A drone maker sells to survey firms, site-security crews and police units. They need a small quadcopter that carries a tilting, roll-steadied zoom camera. One operator launches it from a vehicle roof or a patch of grass, watches live video and swaps the battery between flights.

The aircraft must stay in the under-2 kg legal class, because its customers are licensed for nothing heavier. It works near people, so it must be quiet in hover. The battery, camera and landing gear must come off by hand, for carrying and for exchange in the field. The supply must suit the chargers that customers already own.

The maker builds small electromechanical instruments. It has no composites shop, and can't spread a set of large moulds over this volume.

| Need | Target or limit |
|---|---|
| Yearly volume | 150 |
| Take-off mass | under 2,000 g |
| Plan with rotors turning | within an 850 mm square |
| Standing height | 420 mm at most |
| Ground clearance, landing gear aside | 60 mm at least |
| Supply | 14.4 V nominal |
| Power in hover | 200 W |
| Hover time | 0.38 h (23 min) |
| Rotor speed in hover | 3,300 rpm |
| Camera | 1280 x 720, 5x optical zoom |
| Camera aim | any bearing, level to straight down, horizon held, with the aircraft pitched or banked 20° |
| Video and control link | 2 km |
| Landing | 1 m/s sink, also on two feet only |
| Environment | outdoors, IP53, 0 to 40 °C |
| Factory cost | 2,500 euros |

The designer's answer:

**What the 2 kg class leaves to work with**

I aim at 1,950 g, so each rotor carries 1.95 x 9.81 / 4 = 4.8 N in hover. Wind and climbing need about twice that. The other large load is the landing: 2 kg at 1 m/s brings 1 J, which two legs may have to take alone. Mass decides most of what follows.

**Four large, slow rotors**

Quiet hovering asks for large propellers. A 12 inch one would have to turn (15/12)² = 1.56 times as fast as a 15 inch one, about 5,160 rpm, and would take 25% more ideal power. With 8 mm between discs, 17 inch ones would need a square of 2 x 432 + 8 = 872 mm, which is over the limit of 850 mm. Those of 16 inches would fit, at 821 mm, but their longer arms and blades would add mass.

I choose four 15 x 5 inch carbon propellers, 275 mm from the centre. Neighbouring discs pass 8 mm apart in plan, and the square is 389 + 381 = 770 mm. That the hover is quiet enough isn't shown: its noise has to be measured, against a level that the buyer must name.

The ideal power is 20 W per rotor. With a figure of merit of 0.6 that is 33 W, or 0.10 N m at 3,300 rpm. The 4006 outrunners give 0.20 N m continuously and 0.28 N m at peak, so continuous thrust is twice the weight. They drive directly, and their shafts run in two 4 x 9 x 4 bearings. Milled wedges lean each motor 2° about its arm, which helps the aircraft to yaw.

**Arms at two levels**

The front and rear arms lie on the deck, and the side arms under it. With all four on top, a side arm would take the place of the radio, which needs the deck to carry off its heat. The lower pair also gives the payload's belly plate something to bolt to.

The front and rear propellers hang below their arms, and the side ones stand above theirs. Each arm's free face then takes a satellite receiver or an antenna. An antenna on the propeller's side would stand in its disc, which reaches in to 84 mm from the hub's axis.

Each arm is a bought carbon box tube, 26 x 22 x 0.8 mm, cut and drilled by its supplier. Peak thrust of 13 N makes 6 MPa at the outer root screw's holes. Even five times that at their edges, 30 MPa, is little beside the several hundred that a carbon laminate bears. The section is set by what lies inside: speed controller, connectors and leads. Aluminium of the same section would add about 85 g over four arms, which the mass budget can't give.

At the root, a milled block takes the screws' clamp. It slides in with play, and a chosen shim fills the gap so that the walls aren't dished. Aluminium that touches carbon is anodised.

**Eight cells on top**

Four cells in series give 14.4 V. Two strings of 3.0 Ah cells hold 86 Wh. One string would hold half of that, and a third would add 188 g of cells. At peak the motors take 13 A each, 26 A per cell against a rating of 30 A.

The camera needs the underside, so the pack stands on the hub. Three coned pegs centre it before the contacts meet, and two sprung catches release it when pinched. The connector floats 0.3 mm in its seat, inside a foam gasket.

**Aiming the camera**

A third gimbal motor for pan would weigh 40 g before its bracket, so the aircraft turns instead. Two direct-drive 2208 motors do the rest. Roll is the outer axis, so it takes out the bank at every tilt, and has 30° each way. Tilt runs from 25° above level to 25° past straight down.

Balance keeps the motors small. A brass weight brings the 139 g camera to within an estimated 1 mm of its tilt axis: 0.139 x 9.81 x 0.001 = 0.0014 N m. The roll motor turns about 230 g, 1.2 mm off its axis: 0.003 N m. Each motor gives 0.03 N m continuously. A 688 bearing carries the tilt axis's far side.

The gimbal hangs on five silicone dampers, and three headed pins catch it if one tears. Its damper plate slides out of a printed mount when a thumb lifts the catch.

**Legs that unlatch**

The legs are bought 8 x 6 mm carbon tubes, splayed 35°. Taking 90 GPa for the tube, two legs stop 1 J with about 90 N each. Bending at the socket's mouth is then 90 x sin 35° x 240 mm = 12.4 N m, or 360 MPa in the tube. The sockets pull on a 3 mm deck of 7075-T6. Each leg has a keyed aluminium plug and a sprung latch.

**Covers without moulds**

Apart from the turned bezel, there are 28 plastic shapes. At 6,000 euros a mould over two years' output, tooling alone would cost 560 euros per aircraft, a fifth of the cost aim. I print them in PA12 powder, with 1 mm skins on the large covers and mostly 1.2 mm walls elsewhere, open sides or holes to let the powder out, and 0.2 mm of play between pieces. Most outer covers are painted. Flat metal is laser-cut, and only the small feet are moulded, in rubber.

**Bought units, leads and rain**

Motors, propellers, speed controllers, radio, receivers, gimbal motors and the zoom block are bought. The radio is a 2 x 2 type with one antenna under each side arm.

Two 12 AWG leads run from the battery to the power board. An 18 AWG pair feeds each arm through a keyed connector, and three 20 AWG phase leads go on to the motor. A slack turn lets their connectors be mated outside the arm and pushed in. Printed liners keep leads off cut edges. The gimbal's leads pass through the motors' hollow shafts and the hollow trunnion, so they only twist.

Foam seals the canopy, and peelable sealant closes the tip caps, lead cowls and camera.

**Order of assembly and service**

1. Complete the four arms.
2. Put the deck and power board into the hub shell, then join the arms and plug them in.
3. Add the belly plate, leg sockets, radio, tie plate and autopilot.
4. Close the canopy and screw on the battery tray.
5. Screw the payload mount to the belly plate, build the gimbal on the bench and slide it in.
6. Fit the legs and battery, and the propellers last.

For service, a speed controller draws out with its root block once the arm is off, its shim is out and its phase leads are unplugged.

**Check against the brief**

| Target | Verdict |
|---|---|
| Volume, 150 a year | Met in the choice of processes: no large moulds |
| Mass, under 2,000 g | To be tested: about 1,985 g estimated with cable, paint and board parts, so the first aircraft must be weighed |
| Plan, 850 mm square | Met: 770 mm, with the arms on the diagonals |
| Height, 420 mm | Met: 368 mm |
| Clearance, 60 mm | Met: 80 mm under the antennas, the lowest points |
| Supply, 14.4 V | Met: a four-cell lithium-ion charger (16.8 V) suits it, through a lead with the pack's own connector, which belongs in the box but isn't in the model yet |
| Hover power, 200 W | To be tested: 133 W at the shafts, 75% efficiency and up to 20 W of electronics make about 200 W |
| Hover time, 0.38 h | To be tested: takes 76 of 86 Wh, leaving 12%; should hover take 230 W, with 15% kept back, it falls to 19 min, and more efficient propellers or motors must be chosen |
| Rotor speed, 3,300 rpm | To be tested on a thrust stand |
| Camera, 1280 x 720, 5x | Met by the bought block |
| Aim at 20° pitch or bank | Missed in part: the joints give 25° and 30°, but with the nose more than about 8° down, a level line of sight passes through the front propeller's disc. Before release, that propeller must go above its arm, the front satellite receiver must move out from under it and the camera must hang lower, all within the 15 g left under the mass limit. The model doesn't have these three changes yet |
| Link, 2 km | To be tested |
| Landing, 1 m/s | To be tested: the tube's supplier must confirm that it bears the calculated 360 MPa, and the printed sockets need drop tests |
| IP53, 0 to 40 °C | To be tested |
| Removal by hand | Met: battery, legs and camera need no tools. Springs hold each leg latch and each battery catch with 6 N, and the camera's catch lets go at 4 N |
| Cost, 2,500 euros | Not costed, so every part must be priced before release; printed covers, bought tubes and laser-cut plates serve it |

Some weak spots stay open. Full rotor speed is there only while the pack is over half full, so I must work out whether a low pack still lifts twice the weight. The damper plate keeps a little fore-and-aft play, which only spring friction holds; the mount's stop or catch must be changed to take it up. The gimbal's lowest modes, estimated at 21 and 33 Hz, lie under the rotors' 55 Hz and need a shake test.

design.py (build123d, millimetres) builds the pieces and their assembly, and ends with product, the parts list, where each made piece names the folder of its shop programs. Its other words: bodies: what moves as one, the first standing still; joins: how the copies of a body hold; joints: a tree, each at 0 in the pose drawn; stops: copies that meet at the end of a range; springs: their two ends; cables: drawn only; order: each copy with the way it comes from, and how far; show: about six seconds of the product at work; yearly: how many are made in a year; spec: the ratings, loads, sizes and flows of such a product; drives: what moves each axis; balances: it walks, flies, swims or balances; tolerances: datums, sizes and fits that matter, by piece. Part 1 of 4:

FILE: design.py
"""Micro surveillance quadcopter with a tilting, roll-steadied zoom camera. It looks along -x."""

from functools import cache
from math import atan, cos, degrees, hypot, pi, radians, sin, sqrt, tan

from build123d import *


# ---- Holes and walls
M3_CLEAR, M25_CLEAR, M2_CLEAR = 3.4, 2.9, 2.3
TAPPING_CLEAR, TAPPING_PILOT = 2.5, 1.8  # for ST2.2 screws in PA12
WALL, SKIN = 1.2, 1  # sintered pieces, and the skins of the large covers
PLAY = 0.2  # between sintered pieces
PIN_D, PIN_SEAT, PIN_RUN = 2, 2.2, 2.3  # the latches' pins and the catches' rods, the holes that their ends are bonded in, and the eyes that they turn in
LATCH_COIL = {"outer": 5.5, "wire": 0.6, "active_coils": 4.5, "free_length": 10.2, "fitted_length": 7.4}  # 6 N as fitted
CATCH_COIL = {"outer": 4, "wire": 0.4, "active_coils": 5, "free_length": 9.5, "fitted_length": 6.4}  # 3 N as fitted
THICK_WIRE_HOLE, WIRE_HOLE, THIN_WIRE_HOLE = 3.75, 1.75, 0.6  # in the boards, for 12, 18 and 28 AWG
LATCH_PIP, CATCH_PIP = 3.9, 2.8  # they seat the springs

# ---- Arms: X runs outward from the hub's axis, Z toward the motor
ARM_W, ARM_H, ARM_R = 26, 22, 1.3
ARM_WALL = 0.8  # carbon laminate, wrapped on a mandrel that holds the bore to 0.1
ARM_ROOT, ARM_TIP, TIP_MITRE = 28, 299, 52
TIP_KNEE = ARM_TIP - ARM_H * tan(radians(TIP_MITRE))
ROOT_SCREWS = (34, 60)
ROOT_POST_D, ROOT_WEB, ROOT_THREAD, ROOT_LEAD_IN = 7, 2, 7, 0.5
SHIM_T, SHIM_W, SHIM_TAB = 0.5, 8, 24  # it takes up the play with which the root block slides in, and is chosen from 0.3 to 0.7 by feeler gauge
REBATE_X, REBATE_DEPTH = 262, 1.6  # lets the key reach the motor screws
CAP_SCREW_X, CAP_T = 256, 2.2
STATION_X, STATION_PITCH, STATION_SEAT = 189, 32, 2.5  # where a pod or an antenna sits
GROMMET_HOLE, RIVET_NUT_HOLE, RIVET_NUT_HEAD = 8, 5, 0.5
MOTOR_SCREW_HOLE = 4  # passes the screws at either hand of the lean
LEAD_X, LEAD_HOLE = 252, 11  # the motor leads' way in
POWER_LEAD, PHASE_LEAD, PHASE_PITCH, PHASE_Z = 2.3, 1.8, 2.5, 15.8  # 18 and 20 AWG silicone wire, and where the three phases leave the cowl
COWL_CHANNEL, COWL_END, SEAL_T = (8.4, 1, 7), 259.6, 2  # width, floor and roof
BULLET, BULLET_AT = (3.6, 16), (226, 4.6, 4.8)  # the phase connectors: where they start, their pitch and their height
PHASE_LOOP = (126, 134, 6.8)  # the centres and the radius of a slack turn of 59 mm, which lets the connectors stand well out of the lead hole
ESC_X, ESC_SIZE, ESC_CARRIER_T = 95, (30, 14, 6), 0.8
ESC_CARRIER_Z = ARM_H / 2 - ARM_WALL - ESC_CARRIER_T
ROOT_BLOCK_H = ARM_H - 2 * ARM_WALL - ESC_CARRIER_T - SHIM_T
ARM_PLUG, ARM_PLUG_AT, ARM_SOCKET_L, ARM_PIN_L = (10, 12, 5), (17, -6.6, -6.3), 8.5, 4  # its size, and the middle of its mating face
ARM_PINS = {"+": -3.8, "-": -8, "signal": -10.6}  # across the arm
LIGHT_SIZE, LIGHT_ALONG, LIGHT_GAP, LIGHT_PADS = (12, 18, 1), 10, 1.8, {"+": (-3.5, 0), "-": (-3.5, 3.6)}

# ---- Rotors: z = 0 is the motor's foot
MOTOR_R, CANT = 275, 2  # each motor leans about its arm, which helps it to yaw the aircraft
SEAT_L, SEAT_W, SEAT_T, SEAT_BORE, SEAT_HOLE = 30, 22.6, 2.5, 18, 3.2
MOTOR_PCD = 25  # four M3, the usual foot of a 4006 outrunner
MOTOR_HOLES = [(sx * MOTOR_PCD / sqrt(8), sy * MOTOR_PCD / sqrt(8)) for sx in (1, -1) for sy in (1, -1)]
MOTOR_D, MOTOR_H, MOTOR_FOOT, SHAFT_D = 44.5, 21, 6, 4
STATOR_D, STATOR_Z, STATOR_H, SLOTS, MAGNETS = 40, 8.5, 6, 18, 24
MOTOR_BEARINGS, CIRCLIP_Z = (2, 13), 1.4
ADAPTER_D, ADAPTER_H, ADAPTER_SPIGOT, ADAPTER_COUNTERBORE, ADAPTER_SOCKET = 20, 10, 4, 5, 3
ADAPTER_PILOT = (3.8, 4)  # drilled before it is reamed
PROP_HOLES = 12  # two M3 and a 4 mm bore, the usual hub of a 15 inch propeller
PROP_HUB_D, PROP_HUB_T, PROP_PITCH = 19, 6, 127
CLAMP_D, CLAMP_T = 19, 2.5
# radius, leading edge ahead of the axis, chord, thickness, share of the pitch angle
BLADE = [(3, 7, 14, 5.4, 0), (16, 6.5, 13.5, 4.4, 0.15), (30, 6.5, 19, 3.5, 0.5), (48, 7, 30, 3, 0.85), (70, 7, 34.5, 2.7, 1), (100, 7, 31.5, 2.3, 1),
         (135, 6.5, 24.5, 1.9, 1), (165, 5.5, 16.5, 1.5, 1), (182, 4.5, 11, 1.1, 1), (190.5, 3.3, 6.5, 0.8, 1)]

# ---- Hub: z = 0 is the underside of the deck
DECK_Z, DECK_T, PAD_T, PLATE_T = 238.5, 3, 2, 1.5
TIE_Z = DECK_T + ARM_H
BELLY_Z = -PAD_T - ARM_H - PLATE_T
DECK_EDGE = [(65, 14), (60.5, 34), (55, 52), (52, 55), (30, 58), (14, 65)]  # one quarter
DECK_WINDOWS = [[(30, 14), (58, 14), (55, 26), (51, 28), (48, 32)], [(14, 30), (32, 48), (24, 48.5), (21, 54.5), (14, 57)]]
DECK_EYE, ROOT_WINDOW = (12, 57), (17, 17, 4)  # they lighten it: between each leg's screws, and between each arm's
DECK_WELL, LINER_T = (50, 54, 20), 0.8  # the leads' way down to the side arms, and the liners that keep leads off cut metal
SHELL_FLOOR, SHELL_FLOOR_T, KEEL_L = -1.8, 1, 84
# half length and half width at the middle of the sides, the same at the corners, corner radius
SHELL_FOOT, SHELL_HEAD, SHELL_HEAD_Z = (70, 70, 65.2, 65.2, 8), (75.2, 81, 68.2, 73.6, 9), 29
CANOPY_PLAN, CANOPY_EDGE_R = (75.5, 76.5, 67.3, 70.7, 9), 3.5
RIM_Z, RIM_R = 28.5, 230  # the canopy's rim arches over the front and rear arms
GASKET_W, GASKET_T, GASKET_GAP, GASKET_INSET, RIM_FLANGE = 3, 3, 1.5, 1, 2  # the gap allows for the give of the thin covers
CROWN, CROWN_HALF = [(-82, 31.5, 13.5), (-45, 38.3, 20), (0, 41.3, 24), (45, 42, 22), (82, 41.2, 18.5)], 84  # x, height, fall to the side
CANOPY_SCREWS = (36, 52.5)  # they hold the canopy's sides down, and the posts its middle
PLATFORM_X, PLATFORM_W, PLATFORM_Z, PLATFORM_T = (-40, 58), 30, 42.5, 2
FAIRING, FAIRING_R = [(38, 40.6), (54, 44), (68, 40.4)], 144  # the ridge across the canopy behind the tray: x and height, and the radius of its crest
POSTS, POST_D = (24, 10), 6
POST_H = PLATFORM_Z - PLATFORM_T - TIE_Z - PLATE_T
POWER_BOARD, POWER_HOLES, POWER_STANDOFF = (52, 62, 1.6), (22, 25), 5
AUTOPILOT, AUTOPILOT_HOLES = (40, 54, 1.6), (15.25, 15.25)  # the 30.5 mm stack pattern
SOFT_MOUNT_HOLE, SOFT_MOUNT_D, SOFT_MOUNT_UNDER, SOFT_MOUNT_OVER = 4, 6.4, 3, 2  # the usual M3 grommet of such a stack
BATTERY_PADS = {"+": (13, -25), "-": (5, -25)}  # where the leads enter the power board
ESC_PADS, ESC_PAD_R = {"+": 2.5, "-": 8}, (21, 21, 14, 14)  # across each arm, and along it
POWER_SOCKETS = {"autopilot": (-10, -26), "radio": (-9, 26), "payload": (9, 26)}
AUTOPILOT_SOCKETS = {"power": (-14.2, -1), "motors": (-4.8, -1), "front light": (2.6, -1), "rear light": (8.5, -1), "battery": (15.4, -1),
                     "front receiver": (-13.5, 1), "radio": (-4.2, 1), "gimbal": (4.2, 1), "rear receiver": (13.5, 1)}
RADIO_Y, RADIO_EARS = 47, (28, 53)
PAYLOAD_SOCKET, PAYLOAD_SOCKET_D = (48.5, 20), 9  # M9 x 0.5 panel thread
PAYLOAD_HOLES, CLINCH_HOLE = (22.5, 22.5), 4.2  # four M3 on a 45 mm square

# ---- Legs: z runs up the leg from the head of its socket, x outward
LEG_HEAD_R, LEG_HEAD_Z, LEG_SPLAY = 59.6, 230, 35
LEG_D, LEG_BORE, LEG_TUBE_L = 8, 6, 250
SOCKET_D, SOCKET_L, SOCKET_BORE, SOCKET_FLOOR = 13, 41, 8.3, 8
SOCKET_SCREWS, SOCKET_FLANGE_T = [(46, 7), (46, -7), (68, 0)], 7  # from the hub's axis, and across; a landing pulls on the inner pair
SOCKET_INSERT_HOLE = (4, 6)  # 1 deeper than the heat-set insert M3 x 5, and blind, which keeps rain off the screw
PLUG_HEAD, PLUG_STEM, PLUG_STEM_D, PLUG_CONE = 16, 20, 5.9, 2
NOTCH, NOTCH_FLOOR = (4.3, 8.5), 2.2  # down from the plug's top
KEY_FLAT = 3  # opposite the notch: the leg goes in one way only, and can't turn out of its latch
LATCH_PIVOT, LATCH_W, LATCH_SPRING, LATCH_SWING, CLAW_R = (10, -22), 6, -32, 14, (8.8, 11.3)
FOOT_D, FOOT_GRIP = 10.4, 10
FOOT_PAD = [(0, 13.6), (2.4, 13.4), (5, 10.2)]  # up the leg from the sole, and the width there

# ---- Battery and its tray: z = 0 is the tray's top
TRAY_H, TRAY_INSET, TRAY_SKIRT, TRAY_T, TRAY_SCREW_SEAT = 12, 0.8, 5, 1.5, 8
PEGS, PEG_D, PEG_H, PEG_CONE, PEG_MOUTH = [(-49, 0), (53, 20), (53, -20)], 7, 14, 4.5, 10.4  # they take a pack that is 4 mm off, and centre it before its contacts meet
CATCH_PIVOT, CATCH_FACE, CATCH_SWING = (20, -6.2), 21.4, 15
CATCH_PADS, CATCH_LIP, CATCH_HOOKS, CATCH_SPRING = (14, 36), 29, (18, 32), (25, -10.2)
CATCH_EYE, CATCH_ROD, CATCH_STOP, CATCH_PLAY = 5, 84, 19.9, 0.45  # an eye at each end of each pad
CONNECTOR_X, CONNECTOR, CONNECTOR_PINS = 50.5, (9, 22, 9), 6.5
PLUG_NOSE, PLUG_FLOAT = (18, 3), 0.3  # the plug floats on its holder, and finds its socket
PLUG_HOLDER_SCREWS = [(CONNECTOR_X, s * 15.6) for s in (1, -1)]
PLUG_GASKET, PLUG_GASKET_W, PLUG_GASKET_T, PLUG_GROOVE = (11.6, 24.6), 3, 4, 2.2  # its opening; the pack still squeezes it by a quarter when it stands against its catches
VENT_AT, VENT_HOLE, VENT_D = (-49, 14), 3, 8
PACK_RIM, PACK_R, CASE_INSET = (124, 56.5), 8, 1.5
PACK_CREASE, PACK_FLARE, PACK_BULGE = 33, 1.2, 1.5  # behind the crease the sides flare, and the rear end is bowed
CASE_SIDE = PACK_RIM[1] / 2 - CASE_INSET
PACK_BASE_H, PACK_LEDGE, PACK_CASE_TOP, PACK_LID_Z, PACK_H = 8, 6.3, 71, 68.5, 75.4
CELL_D, CELL_L, CELL_PITCH, CELL_Z = 18.4, 65, 19.5, 7.9  # 18650 cells, four in series and two in parallel
CELL_COLUMNS = [(k - 1.5) * CELL_PITCH for k in range(4)]
STRIP_T, STRIP_W, STRIP_TAB, FOAM_T = 0.3, 12, 6, 1.5
CELL_CAP, PROBE_Z = (6.6, 1.2), 44  # the positive pole, and the height of the thermistor
HOLDER_H, HOLDER_Z = 5, (15, 65)
MONITOR_PADS = {"cells +": (21, 9), "cells -": (21, -9), "pack +": (-15, 14), "pack -": (-15, -14)}  # up the board, and across
MONITOR_TAPS = {1: (26.5, 0), 2: (26.5, -3), 3: (26.5, 3)}  # by the number of cell groups under the tap
MONITOR_PROBE, MONITOR_DATA = [(-7.4, 8.6), (-11, 8.6)], -24.4  # the thermistor's pads, and the data socket
MONITOR, MONITOR_X, MONITOR_HOLE_Y = (58, 44, 1.6), 43, 16

# ---- Pods and antennas: z = 0 is the arm's back, x = 0 the station
FRONT_POD, FRONT_POD_BEVEL, POD_FLOOR, POD_SCREW_Z = (57, 26, 21.5), 2.5, 1.5, 4.5
# x, half width and height of the upright skirt, the same of the flat top
REAR_POD = [(-83, 9.5, 10.5, 7, 13), (-81, 12.5, 10.5, 9.5, 13.3), (-76, 14, 11, 10.5, 14), (-58, 15.5, 11, 11, 16.3), (-38, 18, 10.5, 11, 20.3), (-10, 20, 9.5, 13, 20.8), (14, 17.5, 9, 12, 17), (25, 14, 8.5, 10.5, 13.5)]
REAR_POD_PANEL, FRONT_POD_LUG = (21, 20, 0.4), (7.4, 11, 2)  # sunk in the rear pod's falling facet; and round each of the front pod's screws
REAR_POD_SCREWS, REAR_POD_EAR, TRACKER_X = (-9, 15.3), 5.8, -48
RECEIVER, RECEIVER_HOLES, RECEIVER_Z = (36, 20, 1.6), [(15, 7), (-15, -7)], 7.5
MAST_FOOT, MAST_H, MAST_D, MAST_FLOOR = (66, 22, 2.5), 17, 16, 2
COAX_THREAD, COAX_HOLE, ANTENNA_L = 6.35, 6.6, 116  # RP-SMA, 1/4-36

# ---- Gimbal: the origin is the middle of the camera, on the tilt axis
TILT_X, TILT_Z = 11, 141.5
CAMERA, CAMERA_R, CAMERA_EDGE_R, CAMERA_SEAM = (66, 56, 84), 18, 6, 21
CAMERA_SCREWS = (24.5, 33.5)
CHEEK_D, CHEEK_Y = 45, 31.5
YOKE_Y, YOKE_TOP, YOKE_TOP_W, YOKE_END_D = (33, 38), 48.5, 42, 35
YOKE_SCREWS, YOKE_HEAD, YOKE_TRIM = (6, 33.5), (22, 29.5, 8), 1  # the length, inner face and height of each arm's head; its screws' slots let it go so far each way
BOSS_D, BOSS_BORE, BOSS_Y, BOSS_CAP_T = 32, 29, 43.3, 1.4
GIMBAL_MOTOR_D, GIMBAL_MOTOR_H, GIMBAL_FOOT_PCD, GIMBAL_ROTOR_PCD = 28, 20, 19, 13  # size 2208 with its encoder
ENCODER_H, GIMBAL_STACK, END_TURNS, ROTOR_WEB = 5.5, 8, 1.3, 3
TILT_FOOT_Y, GIMBAL_FLANGE = 39.5, 1.5
TILT_ROTOR_Y = TILT_FOOT_Y - GIMBAL_MOTOR_H
TILT_RANGE, TILT_LUGS = (-25, 115), (-108, -162)  # level to straight down, and 25 degrees more each way for the aircraft's own pitch
# The roll motor stands behind the camera, its axis through the centre of mass of all that it turns. Its cup then looks out a little from under the side arm
ROLL_Y, ROLL_Z, ROLL_FACE, ROLL_RANGE = -3, 8, 58, 30
ROLL_FOOT = ROLL_FACE + GIMBAL_MOTOR_H
CRADLE_T, CRADLE_W, CRADLE_KNEE, CRADLE_FALL, CRADLE_BEND_R = 3, 22, 17, 30, 4  # its arm falls at this angle from the knee, and clears the tilting camera
ZOOM, ZOOM_BACK, ZOOM_SCREWS = (42, 26, 30), 11.5, (8, 10)  # the window leaves it 68 degrees clear, for a field of 63 at the wide end
CONTROLLER, CONTROLLER_AT = (22, 30, 5.5), (20, -3.5, 15)  # in the sealed camera, behind the zoom block
WEIGHT, WEIGHT_AT = (8, 6, 40), (27.8, 15.5, -4)  # it brings the camera's centre of mass on to the tilt axis
STUB_JOURNAL, STUB_FLANGE_T, STUB_LINER = 8.005, 1.2, 3.8
IDLER = (8, 16, 5)  # bearing 688
STUB_SEAT_D, STUB_FLANGE_D, STUB_SHOULDER_D, STUB_BORE, STUB_Y = 12, 16, 10, 5, 27
NOSE_X, BEZEL_D, BEZEL_T, BEZEL_SCREWS = -34, 49, 3.5, (15.5, 15.5)
RING_D, RING_FLANGE_D, RING_FLANGE_T, RING_T, WINDOW_D, GLASS_D = 38, 39.8, 1.2, 5, 29, 23
CARRIER_FRONT, CARRIER_W, CARRIER_H, CARRIER_OPENING = -27.5, 85, 7.5, (47, 79)
CARRIER_TONGUE, CARRIER_RIM, CARRIER_TRAY, CARRIER_KEEL = 15, 1.8, (24.7, 38.5, 46.5), 3.5  # the rear dampers' tray: front, back and half width; the rails deepen toward it
CUP_D, CUP_BORE, CUP_MOUTH, CUP_FLOOR, CUP_ROOM = 32.4, 30, 62, 2.5, 5  # round the roll motor, with a room for its leads behind
CUP_BACK = ROLL_FOOT + CUP_FLOOR + CUP_ROOM
NECK_SIDE, NECK_FRONT, NECK_PLAN = (50, 22, 21, 45), (50.5, 28, 15.6), (45, 66)  # where the neck's faces turn, seen from the side, the front and above
NECK_WEBS, ROLL_STOP, LEAD_ENTRY = (-8, 8), 36, (45, -8)
DAMPER_NOSE, DAMPER_H, DAMPER_NECK = -41, 10.5, 6
DAMPER_TAIL, DAMPER_ROW = 31.5, (-36, -24, 24, 36)  # the five share the load about evenly
DAMPER_PLACES = [(DAMPER_NOSE, 0), *[(DAMPER_TAIL, y) for y in DAMPER_ROW]]
GUARD_PLACES, GUARD_D, GUARD_HEAD, GUARD_GAP, GUARD_THREAD = [(-31.5, 0), (DAMPER_TAIL, -12), (DAMPER_TAIL, 12)], 4, (10, 1), 2, (5.5, 7.5)  # the anti-drop pins, and the carrier's free travel
GUARD_L = DAMPER_H + PLATE_T + GUARD_GAP
DAMPER_PLATE, DAMPER_PLATE_Z, MOUNT_MOUTH = (60, 58), 66, 24
CARRIER_Z, MOUNT_TOP = DAMPER_PLATE_Z - DAMPER_H - PLATE_T, DECK_Z + BELLY_Z - TILT_Z
SLIDE_PLAY, SLIDE_LIP, SLIDE_FLARE = 0.3, 3, 1.5
SLIDE_OVERRUN = 1  # up to the stop, so that the catch drops in: its barb swings forward as it lifts
PAYLOAD_CATCH, PAYLOAD_CATCH_T, PAYLOAD_NOTCH, PAYLOAD_BARB = (-42, 9), 3.5, (-22, -16), 2  # from its tab to its root; it lets go at 4 N
LEAF_T, LEAF_W, LEAF_ROOT, LEAF_TIP, LEAF_R = 0.4, 6.4, (-4, 3.5), 2.5, 2
LEAF_FALL, LEAF_RISE, LEAF_FREE = 6, 12, 6.5  # degrees; each leaf presses with 6 N
LEAF_L = (MOUNT_TOP - DAMPER_PLATE_Z - 2 * PLATE_T - LEAF_T - (2 * LEAF_R + LEAF_T) * (1 - cos(radians(LEAF_FALL)))) / sin(radians(LEAF_FALL))

X, Y, Z = Vector(1, 0, 0), Vector(0, 1, 0), Vector(0, 0, 1)
CUT = Mode.SUBTRACT


def block(x0, x1, y0, y1, z0, z1, mode=Mode.ADD):
    """A box between its limits, added to or cut from the part in hand."""
    with Locations(((x0 + x1) / 2, (y0 + y1) / 2, (z0 + z1) / 2)):
        Box(abs(x1 - x0), abs(y1 - y0), abs(z1 - z0), mode=mode)


def round_bar(places, d, length, way=Z, mode=Mode.ADD):
    """A boss, or with CUT a hole, from each place along a direction."""
    with Locations(*[Plane(origin=place, z_dir=way).location for place in places]):
        Cylinder(d / 2, length, align=(Align.CENTER, Align.CENTER, Align.MIN), mode=mode)


def corners(half, *z):
    return [(sx * half[0], sy * half[1], *z) for sx in (1, -1) for sy in (1, -1)]


def polar(d, count, start=90):
    return [(d / 2 * cos(radians(start + 360 * k / count)), d / 2 * sin(radians(start + 360 * k / count))) for k in range(count)]


def outline(points, plane=Plane.XY, r=0):
    """A closed polygon as a sketch, its corners rounded by r."""
    with BuildSketch(plane) as sketch:
        with BuildLine():
            Polyline(points, close=True)
        make_face()
        if r:
            fillet(sketch.vertices(), r)
    return sketch.sketch


def oblong(length, width, r, z=0, x=0):
    with BuildSketch(Plane.XY.offset(z)) as sketch:
        with Locations((x, 0)):
            RectangleRounded(length, width, r)
    return sketch.sketch


def turned(profile, mode=Mode.ADD):
    """Revolves (radius, z) points about z."""
    revolve(outline(profile, Plane.XZ), Axis.Z, mode=mode)


# ======== Arms and rotors

TIP_PLANE = Plane(origin=(TIP_KNEE, 0, -ARM_H / 2), x_dir=(sin(radians(TIP_MITRE)), 0, cos(radians(TIP_MITRE))), z_dir=(-cos(radians(TIP_MITRE)), 0, sin(radians(TIP_MITRE))))


def make_arm():
    with BuildPart() as arm:
        with BuildSketch(Plane.YZ.offset(ARM_ROOT)):
            RectangleRounded(ARM_W, ARM_H, ARM_R)
            RectangleRounded(ARM_W - 2 * ARM_WALL, ARM_H - 2 * ARM_WALL, ARM_R - ARM_WALL, mode=CUT)
        extrude(amount=ARM_TIP - ARM_ROOT)
        split(bisect_by=TIP_PLANE, keep=Keep.TOP)
        block(REBATE_X, ARM_TIP, -ARM_W, ARM_W, -ARM_H, REBATE_DEPTH - ARM_H / 2, CUT)
        round_bar([(x, 0, -ARM_H) for x in ROOT_SCREWS], M3_CLEAR, 2 * ARM_H, Z, CUT)
        round_bar([(MOTOR_R + x, y, ARM_H / 2 - 2) for x, y in MOTOR_HOLES], MOTOR_SCREW_HOLE, 3, Z, CUT)
        round_bar([(LEAD_X, 0, 0)], LEAD_HOLE, ARM_H, Z, CUT)
        round_bar([(STATION_X, 0, 0)], GROMMET_HOLE, ARM_H, -Z, CUT)
        round_bar([(STATION_X + s * STATION_PITCH / 2, 0, 0) for s in (1, -1)], RIVET_NUT_HOLE, ARM_H, -Z, CUT)
        round_bar([(CAP_SCREW_X, 0, 0)], TAPPING_CLEAR, ARM_H, -Z, CUT)
    return arm.part


def make_root_block():
    """It takes the clamp of the screws and lets the leads pass on both sides. With its liner, plug and speed controller it slides out of the arm as one"""
    pitch = ROOT_SCREWS[1] - ROOT_SCREWS[0]
    with BuildPart() as root:
        with BuildSketch() as plan:
            Rectangle(pitch, ROOT_WEB)
            with GridLocations(pitch, 0, 2, 1):
                Circle(ROOT_POST_D / 2)
            fillet([v for v in plan.vertices() if abs(abs(v.Y) - ROOT_WEB / 2) < 0.01], 4.5)
        extrude(amount=ROOT_BLOCK_H)
        chamfer(root.edges().group_by(Axis.Z)[0], ROOT_LEAD_IN)
        ends = [(s * pitch / 2, 0) for s in (1, -1)]
        round_bar([(*p, 0) for p in ends], 2.5, ROOT_BLOCK_H, Z, CUT)
        round_bar([(*p, 0) for p in ends], 3, ROOT_THREAD, Z, CUT)
        round_bar([(*p, ROOT_BLOCK_H) for p in ends], 3, ROOT_THREAD, -Z, CUT)
    return root.part


def make_root_shim():
    """Pushed in under the root block, so that the screws clamp the arm's walls without dishing them. A hook draws it out by its tab"""
    start, end = SHIM_TAB - 3, ROOT_SCREWS[1] + SHIM_W / 2
    with BuildPart() as shim:
        extrude(oblong(end - start, SHIM_W, 3, x=(start + end) / 2), SHIM_T)
        round_bar([(x, 0, 0) for x in (SHIM_TAB, *ROOT_SCREWS)], M3_CLEAR, SHIM_T, Z, CUT)
    return shim.part


def make_root_liner():
    """Keeps the leads off the arm's cut end, and carries the arm's plug"""
    width, height = ARM_W - 2 * ARM_WALL - 2 * PLAY, ARM_H - 2 * ARM_WALL - 2 * SHIM_T - PLAY
    face, end = ARM_ROOT - LINER_T, ROOT_SCREWS[0] - ROOT_POST_D / 2 - PLAY
    x, y, z = ARM_PLUG_AT
    shelf = z + ARM_PLUG[2] / 2
    with BuildPart() as liner:
        for size, to in (((ARM_W - 2 * PLAY, ARM_H - 2 * PLAY), ARM_ROOT), ((width, height), end)):
            with BuildSketch(Plane.YZ.offset(face)):
                RectangleRounded(*size, ARM_R)
                RectangleRounded(width - 2 * LINER_T, height - 2 * LINER_T, 1, mode=CUT)
            extrude(amount=to - face)
        chamfer(liner.faces().sort_by(Axis.X)[-1].outer_wire().edges(), 0.3)
        block(face, ARM_ROOT, -SHIM_W / 2 - 2 * PLAY, SHIM_W / 2 + 2 * PLAY, -ARM_H / 2, -height / 2, CUT)  # the shim's way in
        block(x, ARM_ROOT, y - ARM_PLUG[1] / 2, y + ARM_PLUG[1] / 2, shelf, shelf + WALL)
        block(face, end, -width / 2, width / 2, shelf, shelf + WALL)
        block(face, end + 1.4, -2.8, 2.8, shelf, ESC_CARRIER_Z - PLAY / 4)  # saddle on the root block
        round_bar([(ROOT_SCREWS[0], 0, -ARM_H / 2)], ROOT_POST_D + 0.04, ARM_H, Z, CUT)
    return liner.part


def make_controller_carrier():
    """Takes the speed controller into the arm. The root screws clamp it on the arm's wall, over which it spreads the heat"""
    start, end = ROOT_SCREWS[0] - ROOT_POST_D / 2, ESC_X + ESC_SIZE[0] / 2 + 1
    with BuildPart() as carrier:
        extrude(oblong(end - start, ESC_SIZE[1], 3, x=(start + end) / 2), ESC_CARRIER_T)
        round_bar([(x, 0, 0) for x in ROOT_SCREWS], M3_CLEAR, ESC_CARRIER_T, Z, CUT)
    return carrier.part


ARM_CONTACTS = [((0, ARM_PINS[name] - ARM_PLUG_AT[1], 0), d) for name, d in (("+", 2), ("-", 2), ("signal", 1))]


def make_arm_plug():
    """x = 0 is its mating face"""
    with BuildPart() as plug:
        with BuildSketch(Plane.YZ):
            RectangleRounded(*ARM_PLUG[1:], 1)
        extrude(amount=ARM_PLUG[0])
        for place, d in ARM_CONTACTS:
            round_bar([place], d, ARM_PIN_L, -X)
    return plug.part


def make_arm_socket():
    with BuildPart() as socket:
        with BuildSketch(Plane.YZ):
            RectangleRounded(*ARM_PLUG[1:], 1)
        extrude(amount=-ARM_SOCKET_L)
        for place, d in ARM_CONTACTS:
            round_bar([place], d, ARM_PIN_L + 0.5, -X, CUT)
    return socket.part


def make_phase_connector():
    """A pair of bullets in their sleeve. It is mated outside the arm, and pushed in through the lead hole"""
    with BuildPart() as pair:
        round_bar([(0, 0, 0)], *BULLET, X)
        chamfer(pair.edges().filter_by(GeomType.CIRCLE), 0.5)
    return pair.part


def make_motor_seat():
    """A wedge. One lies under the motor, and one inside the arm gives the screw heads a square face."""
    rise = SEAT_W / 2 * tan(radians(CANT))
    with BuildPart() as seat:
        extrude(oblong(SEAT_L, SEAT_W, 3), -2 * SEAT_T)
        extrude(outline([(-SEAT_W, -SEAT_T + 2 * rise), (SEAT_W, -SEAT_T - 2 * rise), (SEAT_W, -3 * SEAT_T), (-SEAT_W, -3 * SEAT_T)], Plane.YZ), SEAT_L, both=True, mode=CUT)
        round_bar([(0, 0, 0)], SEAT_BORE, 2 * SEAT_T, -Z, CUT)
        round_bar([(*p, 0) for p in MOTOR_HOLES], SEAT_HOLE, 2 * SEAT_T, -Z, CUT)
    return seat.part


def make_lead_cowl():
    """Covers the motor leads and lines their hole. It is threaded on them before they are plugged in, and its mouth is sealed last."""
    end, (width, floor, roof) = COWL_END - LEAD_X, COWL_CHANNEL
    with BuildPart() as cowl:
        extrude(oblong(end + 7.5, ARM_W - 2, 2, x=(end - 7.5) / 2), 2.6)
        extrude(outline([(-7, 0), (end, 0), (end, roof + WALL), (1.5, roof + WALL), (-7, 3.2)], Plane.XZ), width / 2 + 1.6, both=True)
        fillet(cowl.edges().filter_by_position(Axis.Z, 4, 9).filter_by(lambda e: abs(e.center().Y) > 5 and e.center().X < end - 1), 2)
        round_bar([(0, 0, 0)], LEAD_HOLE - 0.2, 1.2, -Z)
        round_bar([(0, 0, 1.5)], LEAD_HOLE - 1.9, 3, -Z, CUT)
        extrude(outline([(-3.9, floor), (end + 1, floor), (end + 1, roof), (2, roof), (-3.9, 3.4)], Plane.XZ), width / 2, both=True, mode=CUT)
    return cowl.part


def make_lead_seal():
    """Sealant that closes the cowl's mouth round the three leads"""
    end, (width, floor, roof) = COWL_END - LEAD_X, COWL_CHANNEL
    with BuildPart() as seal:
        block(end - SEAL_T, end, -width / 2, width / 2, floor, roof)
        round_bar([(0, k * PHASE_PITCH, PHASE_Z - ARM_H / 2) for k in (-1, 0, 1)], PHASE_LEAD, end, X, CUT)
    return seal.part


def make_tip_cap():
    """Closes the arm's tip. Its thinned face lets the navigation light through."""
    back, slope = -ARM_H / 2, tan(radians(TIP_MITRE))
    run = CAP_T / cos(radians(TIP_MITRE))
    top, seat = back - 1.2, back + REBATE_DEPTH
    side = [(REBATE_X + PLAY, seat), (TIP_KNEE + REBATE_DEPTH * slope, seat), (ARM_TIP, -back), (ARM_TIP + run - 1.6 * slope, -back - 1.6),
            (TIP_KNEE + run - 1.2 * slope, top), (REBATE_X + PLAY, top)]
    with BuildPart() as cap:
        with BuildSketch(Plane.XZ) as profile:
            Polygon(*side, align=None)
            fillet(profile.vertices().group_by(Axis.Y)[0].sort_by(Axis.X)[-1], 9)
        extrude(amount=ARM_W / 2 + 0.3, both=True)
        fillet(cap.edges().filter_by(lambda e: abs(e.center().Y) > ARM_W / 2 and (TIP_PLANE.to_local_coords(e.center()).Z < -1.6 or e.center().Z < top + 0.3)), 1)
        inside = back + ARM_WALL
        block(CAP_SCREW_X, REBATE_X + 6, -4, 4, inside, inside + 2)  # the tab under the arm's wall
        round_bar([(CAP_SCREW_X, 0, inside)], 6, 6.5)
        round_bar([(CAP_SCREW_X, 0, inside)], TAPPING_PILOT, 7, Z, CUT)
        with BuildSketch(TIP_PLANE.offset(-0.5)):  # ribs that centre it and carry the light board
            with Locations((LIGHT_ALONG + 1, 0)), GridLocations(0, 20, 1, 2):
                Rectangle(LIGHT_SIZE[0] + 2, ARM_W - 2 * ARM_WALL - 2 * PLAY - 20)
        extrude(amount=LIGHT_GAP + 0.5)
        with BuildSketch(TIP_PLANE):
            with Locations((LIGHT_ALONG + 7, 0)):
                RectangleRounded(24, 15, 2)
        extrude(amount=1 - CAP_T, mode=CUT)
    return cap.part


def make_motor_base():
    with BuildPart() as base:
        with BuildSketch():
            Circle(9)
            for angle in (45, -45):
                SlotCenterToCenter(MOTOR_PCD, 6.4, rotation=angle)
        extrude(amount=MOTOR_FOOT)
        round_bar([(0, 0, 0)], 13, MOTOR_BEARINGS[1] + 4)
        turned([(0, 0), (4.5, 0), (4.5, MOTOR_BEARINGS[0] + 4), (3.8, MOTOR_BEARINGS[0] + 4), (3.8, MOTOR_BEARINGS[1]), (4.5, MOTOR_BEARINGS[1]), (4.5, MOTOR_H), (0, MOTOR_H)], CUT)
        round_bar([(*p, 0) for p in MOTOR_HOLES], 3, MOTOR_FOOT, Z, CUT)
    return base.part


def make_motor_stator():
    with BuildPart() as stator:
        with BuildSketch(Plane.XY.offset(STATOR_Z)):
            Circle(STATOR_D / 2)
            Circle(STATOR_D / 2 - 1.2, mode=CUT)
            with PolarLocations(STATOR_D / 2, SLOTS, 180 / SLOTS):
                Rectangle(4, 1.4, mode=CUT)
            Circle(12.5)
            with PolarLocations(15.5, SLOTS):
                Rectangle(7.6, 2.2)
            Circle(6.5, mode=CUT)
        extrude(amount=STATOR_H)
        with PolarLocations(15.6, SLOTS), Locations((0, 0, STATOR_Z + STATOR_H / 2)):
            Box(5.6, 4.1, STATOR_H + 2.6)  # coils
    return stator.part


def make_motor_bell():
    low, high, r = STATOR_Z - 1.5, STATOR_Z + STATOR_H + 1.5, MOTOR_D / 2
    with BuildPart() as bell:
        turned([(SHAFT_D / 2, MOTOR_BEARINGS[1] + 4), (2.8, MOTOR_BEARINGS[1] + 4), (2.8, MOTOR_H - 3.5), (10, MOTOR_H - 3.5), (11, MOTOR_H - 1.9), (r - 1.6, high), (r - 0.9, high),
                (r - 0.9, low), (r, low), (r, high + 0.8), (11, MOTOR_H), (SHAFT_D / 2, MOTOR_H)])
        with BuildSketch(Plane.XY.offset(high - 0.5)) as windows:
            Circle(r - 1.8)
            Circle(11.5, mode=CUT)
            with PolarLocations(16, 6):
                Rectangle(14, 3.6, mode=CUT)
            fillet(windows.vertices().filter_by(lambda v: abs(v.Y) > 0.1), 1.5)
        extrude(amount=MOTOR_H, mode=CUT)
        round_bar([(*p, MOTOR_H) for p in polar(PROP_HOLES, 2)], 3, 3.5, -Z, CUT)
    return bell.part


def make_motor_magnets():
    r = MOTOR_D / 2 - 0.9
    with BuildPart() as magnets:
        with BuildSketch(Plane.XY.offset(STATOR_Z)):
            Circle(r)
            Circle(STATOR_D / 2 + 0.25, mode=CUT)
            with PolarLocations(STATOR_D / 2 + 0.3, MAGNETS):
                Rectangle(1.5, 0.9, mode=CUT)
        extrude(amount=STATOR_H)
    return magnets.part


def make_motor_shaft():
    r = SHAFT_D / 2
    with BuildPart() as shaft:
        turned([(0, 0.4), (r, 0.4), (r, CIRCLIP_Z - 0.05), (1.6, CIRCLIP_Z - 0.05), (1.6, CIRCLIP_Z + 0.6), (r, CIRCLIP_Z + 0.6), (r, MOTOR_H), (r - 0.015, MOTOR_H), (r - 0.015, MOTOR_H + 2.2), (r - 0.3, MOTOR_H + 2.5), (0, MOTOR_H + 2.5)])
    return shaft.part


def make_circlip():
    with BuildPart() as clip:
        with BuildSketch():
            Circle(3.5)
            Circle(1.6, mode=CUT)
            with Locations((3, 0)):
                Rectangle(6, 2.7, mode=CUT)
        extrude(amount=0.6)
    return clip.part


def make_propeller_adapter():
    r, spigot = ADAPTER_D / 2, SHAFT_D / 2 - 0.02
    top, pilot, depth = ADAPTER_H + ADAPTER_SPIGOT, ADAPTER_PILOT[0] / 2, ADAPTER_PILOT[1]
    with BuildPart() as adapter:
        turned([(0, depth + pilot * tan(radians(20))), (pilot, depth), (pilot, ADAPTER_SOCKET), (SHAFT_D / 2, ADAPTER_SOCKET), (SHAFT_D / 2, 0.3), (SHAFT_D / 2 + 0.3, 0),
                (r - 0.3, 0), (r, 0.3), (r, ADAPTER_H - 0.3), (r - 0.3, ADAPTER_H),
                (spigot, ADAPTER_H), (spigot, top - 0.4), (spigot - 0.4, top), (0, top)])
        with Locations(*[(*p, ADAPTER_H) for p in polar(PROP_HOLES, 2)]):
            CounterBoreHole(M3_CLEAR / 2, 3, ADAPTER_COUNTERBORE, ADAPTER_H)
        round_bar([(*p, 0) for p in polar(PROP_HOLES, 2, 0)], 3, ADAPTER_H, Z, CUT)
    return adapter.part


def make_clamp_plate():
    with BuildPart() as plate:
        with BuildSketch():
            Circle(CLAMP_D / 2)
            with Locations(*polar(PROP_HOLES, 2, 0)):
                Circle(SEAT_HOLE / 2, mode=CUT)
            Circle(SHAFT_D / 2, mode=CUT)
        extrude(amount=CLAMP_T)
    return plate.part


def blade_section(r, ahead, chord, thick, share, hand):
    """A cambered section at radius r, pitched about its leading edge."""
    angle = share * atan(PROP_PITCH / (2 * pi * r))
    lift, camber = 1.5 * min(share * 2, 1), 0.035 * chord * share
    place = lambda u, v: (hand * (ahead - u * chord * cos(angle) - v * sin(angle)), lift - u * chord * sin(angle) + v * cos(angle))
    shares = ((0.04, 0.48), (0.15, 0.86), (0.35, 1), (0.6, 0.84), (0.85, 0.46), (1, 0.16))
    upper, lower = ([place(0, 0), *(place(u, 4 * camber * u * (1 - u) + s * t * thick / 2) for u, t in shares)] for s in (1, -1))
    with BuildSketch(Plane.YZ.offset(r)) as section:
        with BuildLine():
            Spline(upper)
            Line(upper[-1], lower[-1])
            Spline(lower[::-1])
        make_face()
    return section.sketch


def propeller(hand):
    with BuildPart() as blade:
        loft([blade_section(*row, hand) for row in BLADE])
    with BuildPart() as prop:
        Cylinder(PROP_HUB_D / 2, PROP_HUB_T)
        with PolarLocations(0, 2):
            add(blade.part)
        round_bar([(0, 0, -PROP_HUB_T)], SHAFT_D, 2 * PROP_HUB_T, Z, CUT)
        round_bar([(*p, -PROP_HUB_T) for p in polar(PROP_HOLES, 2, 0)], SEAT_HOLE, 2 * PROP_HUB_T, Z, CUT)
    return prop.part


def make_propeller_ccw():
    return propeller(1)


def make_propeller_cw():
    """The inverted pair has the other hand, so that the torques cancel"""
    return propeller(-1)


# ======== Pods and antennas

STATION_SCREWS = [(s * STATION_PITCH / 2, 0) for s in (1, -1)]


def pod_floor_features():
    """Screw pads, the grommet's hole and the receiver's posts"""
    round_bar([(*p, 0) for p in STATION_SCREWS], 9.5, STATION_SEAT)
    round_bar([(*p, 0) for p in RECEIVER_HOLES], 5, RECEIVER_Z)
    round_bar([(-x, y, 0) for x, y in RECEIVER_HOLES], 3, RECEIVER_Z)
    round_bar([(*p, RECEIVER_Z) for p in RECEIVER_HOLES], TAPPING_PILOT, 6, -Z, CUT)
    round_bar([(*p, 0) for p in STATION_SCREWS], M3_CLEAR, 5, Z, CUT)
    round_bar([(*p, 0) for p in STATION_SCREWS], 7.5, RIVET_NUT_HEAD, Z, CUT)
    round_bar([(0, 0, 0)], 11.4, 5, Z, CUT)


def make_front_pod_base():
    length, width = (v - 2 * WALL - 2 * PLAY for v in FRONT_POD[:2])
    with BuildPart() as base:
        extrude(oblong(length, width, 2), POD_FLOOR)
        for s in (1, -1):
            block(s * (length / 2 - 6.5), s * length / 2, -3, 3, 0, POD_SCREW_Z + 3)
            round_bar([(s * length / 2, 0, POD_SCREW_Z)], TAPPING_PILOT, 7, -s * X, CUT)
        pod_floor_features()
    return base.part


def make_front_pod():
    length, width, height = FRONT_POD
    with BuildPart() as room:
        extrude(oblong(length - 2 * WALL, width - 2 * WALL, 3.2 - WALL), height - WALL)
        chamfer(room.edges().group_by(Axis.Z)[-1], FRONT_POD_BEVEL - 0.7)
    with BuildPart() as pod:
        extrude(oblong(length, width, 3.2), height)
        chamfer(pod.edges().group_by(Axis.Z)[-1], FRONT_POD_BEVEL)
        add(room.part, mode=CUT)
        wide, high, proud = FRONT_POD_LUG
        for s in (1, -1):
            with BuildSketch(Plane.YZ.offset(s * length / 2)):
                SlotOverall(2 * high, wide, rotation=90)
                split(bisect_by=Plane.XZ, keep=Keep.BOTTOM)
            extrude(amount=proud, dir=s * X)
            round_bar([(s * length / 2, 0, POD_SCREW_Z)], 4.8, proud, s * X, CUT)
            round_bar([(s * (length / 2 - WALL), 0, POD_SCREW_Z)], 5, PLAY, -s * X)
        round_bar([(-length, 0, POD_SCREW_Z)], TAPPING_CLEAR, 2 * length, X, CUT)
    return pod.part


@cache
def rear_pod_body(inset):
    """The faceted body, inset from its skin; the inner ones reach below the floor."""
    sections = []
    for k, (x, foot, skirt, top, height) in enumerate(REAR_POD):
        x += inset * {0: 1, 1: 0.7, len(REAR_POD) - 1: -1}.get(k, 0)
        slant = inset * (1.3 if k in (0, len(REAR_POD) - 1) else 1.1)
        half = [(foot - slant, -1 - inset), (foot - slant, skirt - inset / 2), (top - inset / 2, height - slant)]
        with BuildSketch(Plane.YZ.offset(x)) as section:
            Polygon(*half, *[(-y, z) for y, z in half[::-1]], align=None)
            fillet(section.vertices().filter_by(lambda v: v.Y > 0), 2.4 - inset)
        sections.append(section.sketch)
    with BuildPart() as body:
        loft(sections, ruled=True)
    return body.part


REAR_POD_BOSSES = [(REAR_POD_SCREWS[0], s * REAR_POD_SCREWS[1]) for s in (1, -1)]


def make_rear_pod():
    with BuildPart() as room:
        add(rear_pod_body(WALL))
        round_bar([(*p, POD_FLOOR) for p in REAR_POD_BOSSES], 6.4, 20, Z, CUT)
    with BuildPart() as pod:
        add(rear_pod_body(0))
        add(room.part, mode=CUT)
        split(bisect_by=Plane.XY, keep=Keep.TOP)
        (x0, *_, z0), (x1, *_, z1) = REAR_POD[5:7]
        with BuildSketch(Plane(origin=((x0 + x1) / 2, 0, (z0 + z1) / 2), x_dir=(x1 - x0, 0, z1 - z0), z_dir=(z0 - z1, 0, x1 - x0))):
            RectangleRounded(*REAR_POD_PANEL[:2], 2)
        extrude(amount=REAR_POD_PANEL[2], both=True, mode=CUT)
        round_bar([(*p, 0) for p in REAR_POD_BOSSES], REAR_POD_EAR + 2 * PLAY, POD_FLOOR, Z, CUT)
        round_bar([(*p, POD_FLOOR) for p in REAR_POD_BOSSES], TAPPING_PILOT, 5.6, Z, CUT)
    return pod.part


def make_rear_pod_base():
    with BuildPart() as base:
        add(rear_pod_body(WALL + PLAY + 0.1))
        block(-100, 100, -30, 30, 0, POD_FLOOR, Mode.INTERSECT)
        pod_floor_features()
        round_bar([(*p, 0) for p in REAR_POD_BOSSES], REAR_POD_EAR, POD_FLOOR)
        round_bar([(*p, 0) for p in REAR_POD_BOSSES], TAPPING_CLEAR, 5, Z, CUT)
    return base.part


def make_antenna_mount():
    length, width, thick = MAST_FOOT
    with BuildPart() as room:
        loft([oblong(length - 6, width - 3.6, 6, -1), oblong(MAST_D + 6, MAST_D - 1.6, 6.2, MAST_H - MAST_FLOOR - 2)])
        round_bar([(*p, -1) for p in STATION_SCREWS], 8.8, MAST_H, Z, CUT)
    with BuildPart() as mount:
        extrude(oblong(length, width, 6), thick)
        loft([oblong(length - 10, width - 2, 7, thick), oblong(MAST_D + 1, MAST_D, 7.5, MAST_H)])
        add(room.part, mode=CUT)
        with BuildSketch(Plane.XY.offset(MAST_H - MAST_FLOOR)):  # holds the jack's hexagon against turning
            RegularPolygon(4 + PLAY, 6, major_radius=False)
        extrude(amount=-3, mode=CUT)
        round_bar([(0, 0, 0)], COAX_HOLE, MAST_H, Z, CUT)  # RP-SMA bulkhead jack
        round_bar([(*p, STATION_SEAT) for p in STATION_SCREWS], 6.2, MAST_H, Z, CUT)
        round_bar([(*p, 0) for p in STATION_SCREWS], M3_CLEAR, MAST_H, Z, CUT)
        round_bar([(*p, 0) for p in STATION_SCREWS], 7.5, RIVET_NUT_HEAD, Z, CUT)
    return mount.part


def make_antenna_jack():
    """z = 0 is the face of its flange."""
    with BuildPart() as jack:
        with BuildSketch():
            RegularPolygon(4, 6, major_radius=False)
        extrude(amount=-2)
        round_bar([(0, 0, 0)], COAX_THREAD, 10)
        round_bar([(0, 0, 0)], 3.6, 8, -Z)
    return jack.part


def panel_nut(thread, flats, height):
    with BuildPart() as nut:
        with BuildSketch():
            RegularPolygon(flats / 2, 6, major_radius=False)
            Circle(thread / 2, mode=CUT)
        extrude(amount=height)
    return nut.part


def make_antenna_nut():
    return panel_nut(COAX_THREAD, 8, 1.6)


def make_antenna():
    with BuildPart() as antenna:
        turned([(COAX_THREAD / 2, 0), (4.7, 0), (4.7, 36), (4.2, 48), (2.2, ANTENNA_L), (0, ANTENNA_L), (0, 6.4), (COAX_THREAD / 2, 6.4)])
        fillet(antenna.edges().group_by(Axis.Z)[-1], 1.6)
    return antenna.part


def make_receiver():
    with BuildPart() as receiver:
        extrude(oblong(*RECEIVER[:2], 1.5), RECEIVER[2])
        extrude(oblong(18, 18, 1.5, RECEIVER[2]), 4)  # ceramic patch
        block(-11, -3, -6, 6, -2.4, 0)
        block(5, 10, -4, 4, -3, 0)  # socket
        round_bar([(*p, 0) for p in RECEIVER_HOLES], TAPPING_CLEAR, 2, Z, CUT)
    return receiver.part


def unit(length, width, height, r=1.5):
    """A bought module in its case or sleeve, standing on z = 0."""
    with BuildPart() as case:
        extrude(oblong(length, width, r), height)
        chamfer(case.edges().group_by(Axis.Z)[-1], min(0.6, height / 4))
    return case.part


def make_tracker():
    return unit(40, 20, 8)


def make_speed_controller():
    return unit(*ESC_SIZE)


# ======== Hub

def bulged(plan, inset=0, z=0):
    """The hub's plan: four arcs, with rounded corners."""
    a, b, ca, cb, r = (v - inset for v in plan)
    with BuildSketch(Plane.XY.offset(z)) as sketch:
        with BuildLine():
            for s in (1, -1):
                ThreePointArc((s * ca, -cb), (s * a, 0), (s * ca, cb))
                ThreePointArc((-ca, s * cb), (0, s * b), (ca, s * cb))
        make_face()
        fillet(sketch.vertices(), r)
    return sketch.sketch

def under_rim(drop=0):
    """All that lies under the arch of the canopy's rim, lowered by drop."""
    with BuildPart() as arch:
        round_bar([(-100, 0, RIM_Z - RIM_R)], 2 * (RIM_R - drop), 200, X)
    return arch.part.rotate(Axis((0, 0, RIM_Z - RIM_R), X), 90)


def shell_body(inset, drop):
    with BuildPart() as body:
        loft([bulged(SHELL_FOOT, inset, SHELL_FLOOR), bulged(SHELL_HEAD, inset, SHELL_HEAD_Z)], ruled=True)
        add(under_rim(drop), mode=Mode.INTERSECT)
    return body.part


SOCKET_HOLES = [(r * cos(a) - t * sin(a), r * sin(a) + t * cos(a)) for a in map(radians, (45, 135, 225, 315)) for r, t in SOCKET_SCREWS]
UPPER_ROOTS = [(s * x, 0) for s in (-1, 1) for x in ROOT_SCREWS]
LOWER_ROOTS = [(0, s * y) for s in (-1, 1) for y in ROOT_SCREWS]


def make_hub_shell():
    floor = SHELL_FLOOR + SHELL_FLOOR_T
    with BuildPart() as room:
        add(shell_body(SKIN, GASKET_GAP + WALL))
        split(bisect_by=Plane.XY.offset(floor), keep=Keep.TOP)
    with BuildPart() as mouth:  # leaves a ledge for the gasket
        extrude(bulged(CANOPY_PLAN, GASKET_INSET + GASKET_W + 0.5), 40)
        add(under_rim(GASKET_GAP + 2 * WALL), mode=CUT)
    with BuildPart() as shell:
        add(shell_body(0, GASKET_GAP))
        add(room.part, mode=CUT)
        add(mouth.part, mode=CUT)
        side = ARM_W / 2 + PLAY
        block(-side - WALL, side + WALL, -KEEL_L / 2, KEEL_L / 2, BELLY_Z + PLATE_T + PLAY, floor)  # keel between the side arms
        block(-side, side, -KEEL_L, KEEL_L, BELLY_Z, SHELL_FLOOR, CUT)
        extrude(oblong(ARM_W - 1.6, 2 * (ROOT_SCREWS[1] + 6.3), 2, SHELL_FLOOR), SHELL_FLOOR_T, mode=CUT)
        round_bar([(*p, SHELL_FLOOR) for p in SOCKET_HOLES + corners(CANOPY_SCREWS)], 9, -SHELL_FLOOR)
        round_bar([(*PAYLOAD_SOCKET, SHELL_FLOOR)], 24, -SHELL_FLOOR)  # leads the plug's push into the deck
        round_bar([(*p, SHELL_FLOOR) for p in SOCKET_HOLES], M3_CLEAR, 5, Z, CUT)
        round_bar(corners(CANOPY_SCREWS, SHELL_FLOOR), M25_CLEAR, 5, Z, CUT)
        round_bar([(*p, SHELL_FLOOR) for p in UPPER_ROOTS], 6.6, 2, Z, CUT)  # key ways, and drains
        round_bar([(*PAYLOAD_SOCKET, SHELL_FLOOR)], PAYLOAD_SOCKET_D + PLAY, 2, Z, CUT)
        with BuildSketch(Plane.YZ):
            with Locations((0, DECK_T + ARM_H / 2)):
                RectangleRounded(ARM_W + 2 * PLAY, ARM_H + 2 * PLAY, ARM_R)
        extrude(amount=100, both=True, mode=CUT)
    return shell.part


def make_canopy_gasket():
    """Drawn as it is before the canopy squeezes it by a third"""
    with BuildPart() as gasket:
        extrude(bulged(CANOPY_PLAN, GASKET_INSET), 40)
        extrude(bulged(CANOPY_PLAN, GASKET_INSET + GASKET_W), 40, mode=CUT)
        add(under_rim(GASKET_GAP - GASKET_T), mode=Mode.INTERSECT)
        add(under_rim(GASKET_GAP), mode=CUT)
    return gasket.part


def canopy_body(inset):
    sections = []
    for x, height, fall in CROWN:
        with BuildSketch(Plane.YZ.offset(x)) as section:
            top, edge = height - inset, height - fall - 1.15 * inset
            with BuildLine():
                ThreePointArc((-CROWN_HALF, edge), (0, top), (CROWN_HALF, edge))
                Polyline((CROWN_HALF, edge), (CROWN_HALF, -5), (-CROWN_HALF, -5), (-CROWN_HALF, edge))
            make_face()
        sections.append(section.sketch)
    with BuildPart() as body:
        loft(sections)
        extrude(bulged(CANOPY_PLAN, inset, -inset), 60, mode=Mode.INTERSECT)
        fillet(body.faces().sort_by(SortBy.AREA)[-2:].sort_by(Axis.Z)[-1].edges(), CANOPY_EDGE_R - inset)
    return body.part


def make_canopy():
    length, middle = PLATFORM_X[1] - PLATFORM_X[0], sum(PLATFORM_X) / 2
    with BuildPart() as flange:  # presses on the gasket
        add(under_rim(-RIM_FLANGE))
        extrude(bulged(CANOPY_PLAN, GASKET_INSET + GASKET_W + 0.5, -10), 60, mode=CUT)
    with BuildPart() as room:
        add(canopy_body(SKIN))
        extrude(oblong(length - 2 * WALL, PLATFORM_W - 2 * WALL, 2, 20, middle), PLATFORM_Z - PLATFORM_T - 20)
        add(flange.part, mode=CUT)
        add(under_rim())
        round_bar(corners(CANOPY_SCREWS, DECK_T), 6.5, 40, Z, CUT)
    with BuildPart() as fairing:
        crest = Axis((0, 0, FAIRING[1][1] - FAIRING_R), X)
        revolve(outline(FAIRING, Plane.XZ).rotate(crest, -24), crest, 48)
        extrude(oblong(length + 2 * PLAY, PLATFORM_W + 2 * PLAY, 3 + PLAY, PLATFORM_Z, middle), 5, mode=CUT)
    with BuildPart() as canopy:
        add(canopy_body(0))
        add(fairing.part)
        extrude(oblong(length, PLATFORM_W, 3, 20, middle), PLATFORM_Z - 20)
        add(room.part, mode=CUT)
        round_bar(corners(POSTS, PLATFORM_Z - PLATFORM_T), 7, PLATFORM_T)
        round_bar(corners(POSTS, 30), M3_CLEAR, 20, Z, CUT)
        round_bar(corners(CANOPY_SCREWS, DECK_T), 3.5, 6, Z, CUT)  # heat-set inserts
        width, long, seat = CONNECTOR[0] + 2 * PLUG_FLOAT, CONNECTOR[1] + 2 * PLUG_FLOAT, PLATFORM_Z + TRAY_H - CONNECTOR[2]
        extrude(oblong(width + 2 * WALL, long + 2 * WALL, 2, PLATFORM_Z, CONNECTOR_X), seat + 3 - PLATFORM_Z)  # goes down over the battery's plug, and keeps rain out
        extrude(oblong(width, long, 1, 30, CONNECTOR_X), 30, mode=CUT)
        loft([oblong(width + 2 * WALL, long + 2 * WALL, 1 + WALL, PLATFORM_Z - PLATFORM_T, CONNECTOR_X), oblong(width, long, 1, PLATFORM_Z - 0.5, CONNECTOR_X)], mode=CUT)
    return canopy.part


def make_deck():
    """Joins the four arms and the legs, and spreads the radio's heat over the hub's floor"""
    quarters = [(1, 1), (-1, 1), (-1, -1), (1, -1)]
    edge = [(sx * x, sy * y) for sx, sy in quarters for x, y in DECK_EDGE[::sx * sy]]
    with BuildPart() as deck:
        extrude(outline(edge, r=4), DECK_T)
        for sx, sy in quarters:
            for window in DECK_WINDOWS:
                extrude(outline([(sx * x, sy * y) for x, y in window], r=1.5), DECK_T, both=True, mode=CUT)
        with BuildSketch():
            RectangleRounded(*DECK_WELL)
            with PolarLocations(sum(ROOT_SCREWS) / 2, 4):
                RectangleRounded(*ROOT_WINDOW)
            with PolarLocations(DECK_EYE[1], 4, 45):
                Circle(DECK_EYE[0] / 2)
            with Locations(*UPPER_ROOTS, *LOWER_ROOTS, *SOCKET_HOLES):
                Circle(M3_CLEAR / 2)
            with Locations(*corners(CANOPY_SCREWS)):
                Circle(M25_CLEAR / 2)
            with Locations(*DECK_THREADS):
                Circle(1.5)
        extrude(amount=DECK_T, mode=CUT)
    return deck.part


DECK_THREADS = corners(POWER_HOLES) + corners(RADIO_EARS)


def make_deck_liner():
    """Keeps the side arms' leads off the deck's cut edge. z = 0 is the deck's top"""
    well = lambda grow: oblong(DECK_WELL[0] + 2 * grow, DECK_WELL[1] + 2 * grow, DECK_WELL[2] + grow)
    with BuildPart() as liner:
        extrude(well(WALL), LINER_T)
        extrude(well(-PLAY / 2), -DECK_T - 0.5)
        extrude(well(-PLAY / 2 - LINER_T), 2 * DECK_T, both=True, mode=CUT)
    return liner.part


def make_arm_pad():
    """Sets a side arm down from the deck"""
    pitch = ROOT_SCREWS[1] - ROOT_SCREWS[0]
    with BuildPart() as pad:
        with BuildSketch():
            RectangleRounded(pitch + 12, ARM_W - 2, 3)
            RectangleRounded(*ROOT_WINDOW, mode=CUT)
            with GridLocations(pitch, 0, 2, 1):
                Circle(M3_CLEAR / 2, mode=CUT)
        extrude(amount=PAD_T)
    return pad.part


def make_tie_plate():
    """Ties the tops of the front and rear arms, and carries the autopilot and the battery's posts and plug"""
    with BuildPart() as plate:
        with BuildSketch() as plan:
            Rectangle(2 * ROOT_SCREWS[1] + 11, 14)
            Rectangle(2 * POSTS[0] + 10, 2 * AUTOPILOT_HOLES[1] + 10)
            fillet(plan.vertices(), 4)
            with Locations((CONNECTOR_X, 0)):
                SlotCenterToCenter(2 * PLUG_HOLDER_SCREWS[0][1], CONNECTOR[0], rotation=90)
            RectangleRounded(36, 19, 5, mode=CUT)
            with Locations(*PLUG_HOLDER_SCREWS):
                Circle(TAPPING_CLEAR / 2, mode=CUT)
            with Locations(*UPPER_ROOTS, *corners(POSTS)):
                Circle(M3_CLEAR / 2, mode=CUT)
            with Locations(*corners(AUTOPILOT_HOLES)):
                Circle(CLINCH_HOLE / 2, mode=CUT)
        extrude(amount=PLATE_T)
    return plate.part


def make_belly_plate():
    """Ties the undersides of the side arms, closes the keel and carries the payload"""
    with BuildPart() as plate:
        with BuildSketch() as plan:
            Rectangle(14, 2 * ROOT_SCREWS[1] + 11)
            Rectangle(ARM_W + 3, KEEL_L)
            with GridLocations(0, 2 * PAYLOAD_HOLES[1], 1, 2):
                Rectangle(2 * PAYLOAD_HOLES[0] + 11, 11)
            fillet(plan.vertices(), 3)
            with Locations(*LOWER_ROOTS):
                Circle(M3_CLEAR / 2, mode=CUT)
            with Locations(*corners(PAYLOAD_HOLES)):
                Circle(CLINCH_HOLE / 2, mode=CUT)
        extrude(amount=PLATE_T)
    return plate.part


def make_plug_holder():
    """Holds the battery's plug up from the tie plate, so that the canopy lifts off over it. Its front is open for the leads. z = 0 is its foot"""
    width, long = CONNECTOR[:2]
    with BuildPart() as holder:
        extrude(oblong(width, long, 1, 0, CONNECTOR_X), PLATFORM_Z + TRAY_H - CONNECTOR[2] - TIE_Z - PLATE_T)
        with BuildSketch(), Locations((CONNECTOR_X, 0)):
            SlotCenterToCenter(2 * PLUG_HOLDER_SCREWS[0][1], 5.6, rotation=90)
        extrude(amount=6.5)
        extrude(oblong(width + 4, long - 3.2, 1, 0, CONNECTOR_X - 3.4), 30, mode=CUT)
        round_bar([(*p, 0) for p in PLUG_HOLDER_SCREWS], TAPPING_PILOT, 7, Z, CUT)
    return holder.part


def make_post():
    """Carries the battery's tray"""
    with BuildPart() as post:
        round_bar([(0, 0, 0)], POST_D, POST_H)
        chamfer(post.edges().filter_by(GeomType.CIRCLE), 0.3)
        round_bar([(0, 0, 0)], 3, POST_H, Z, CUT)
    return post.part


IDENTITY_PLATE = (32, 18, 0.5)


def make_identity_plate():
    """The fireproof plate that the rules ask for"""
    with BuildPart() as plate:
        extrude(oblong(*IDENTITY_PLATE[:2], 2), IDENTITY_PLATE[2])
    return plate.part


def make_tag():
    return unit(26, 9, 0.5)


def board(size, holes, r=2):
    """A bare circuit board; holes lists the places for each diameter."""
    with BuildPart() as bare:
        with BuildSketch():
            RectangleRounded(*size[:2], r)
            for d, places in holes.items():
                with Locations(*places):
                    Circle(d / 2, mode=CUT)
        extrude(amount=size[2])
    return bare.part


MONITOR_HOLES = corners(((HOLDER_Z[1] - HOLDER_Z[0]) / 2, MONITOR_HOLE_Y))
ESC_OUTLETS = [[place(r, v) for v in ESC_PADS.values()] for r, place in zip(ESC_PAD_R, (lambda u, v: (-u, v), lambda u, v: (u, -v), lambda u, v: (v, -u), lambda u, v: (-v, u)))]


def make_power_board():
    return board(POWER_BOARD, {3.2: corners(POWER_HOLES), THICK_WIRE_HOLE: BATTERY_PADS.values(), WIRE_HOLE: sum(ESC_OUTLETS, [])})


def make_autopilot_board():
    return board(AUTOPILOT, {SOFT_MOUNT_HOLE: corners(AUTOPILOT_HOLES)})
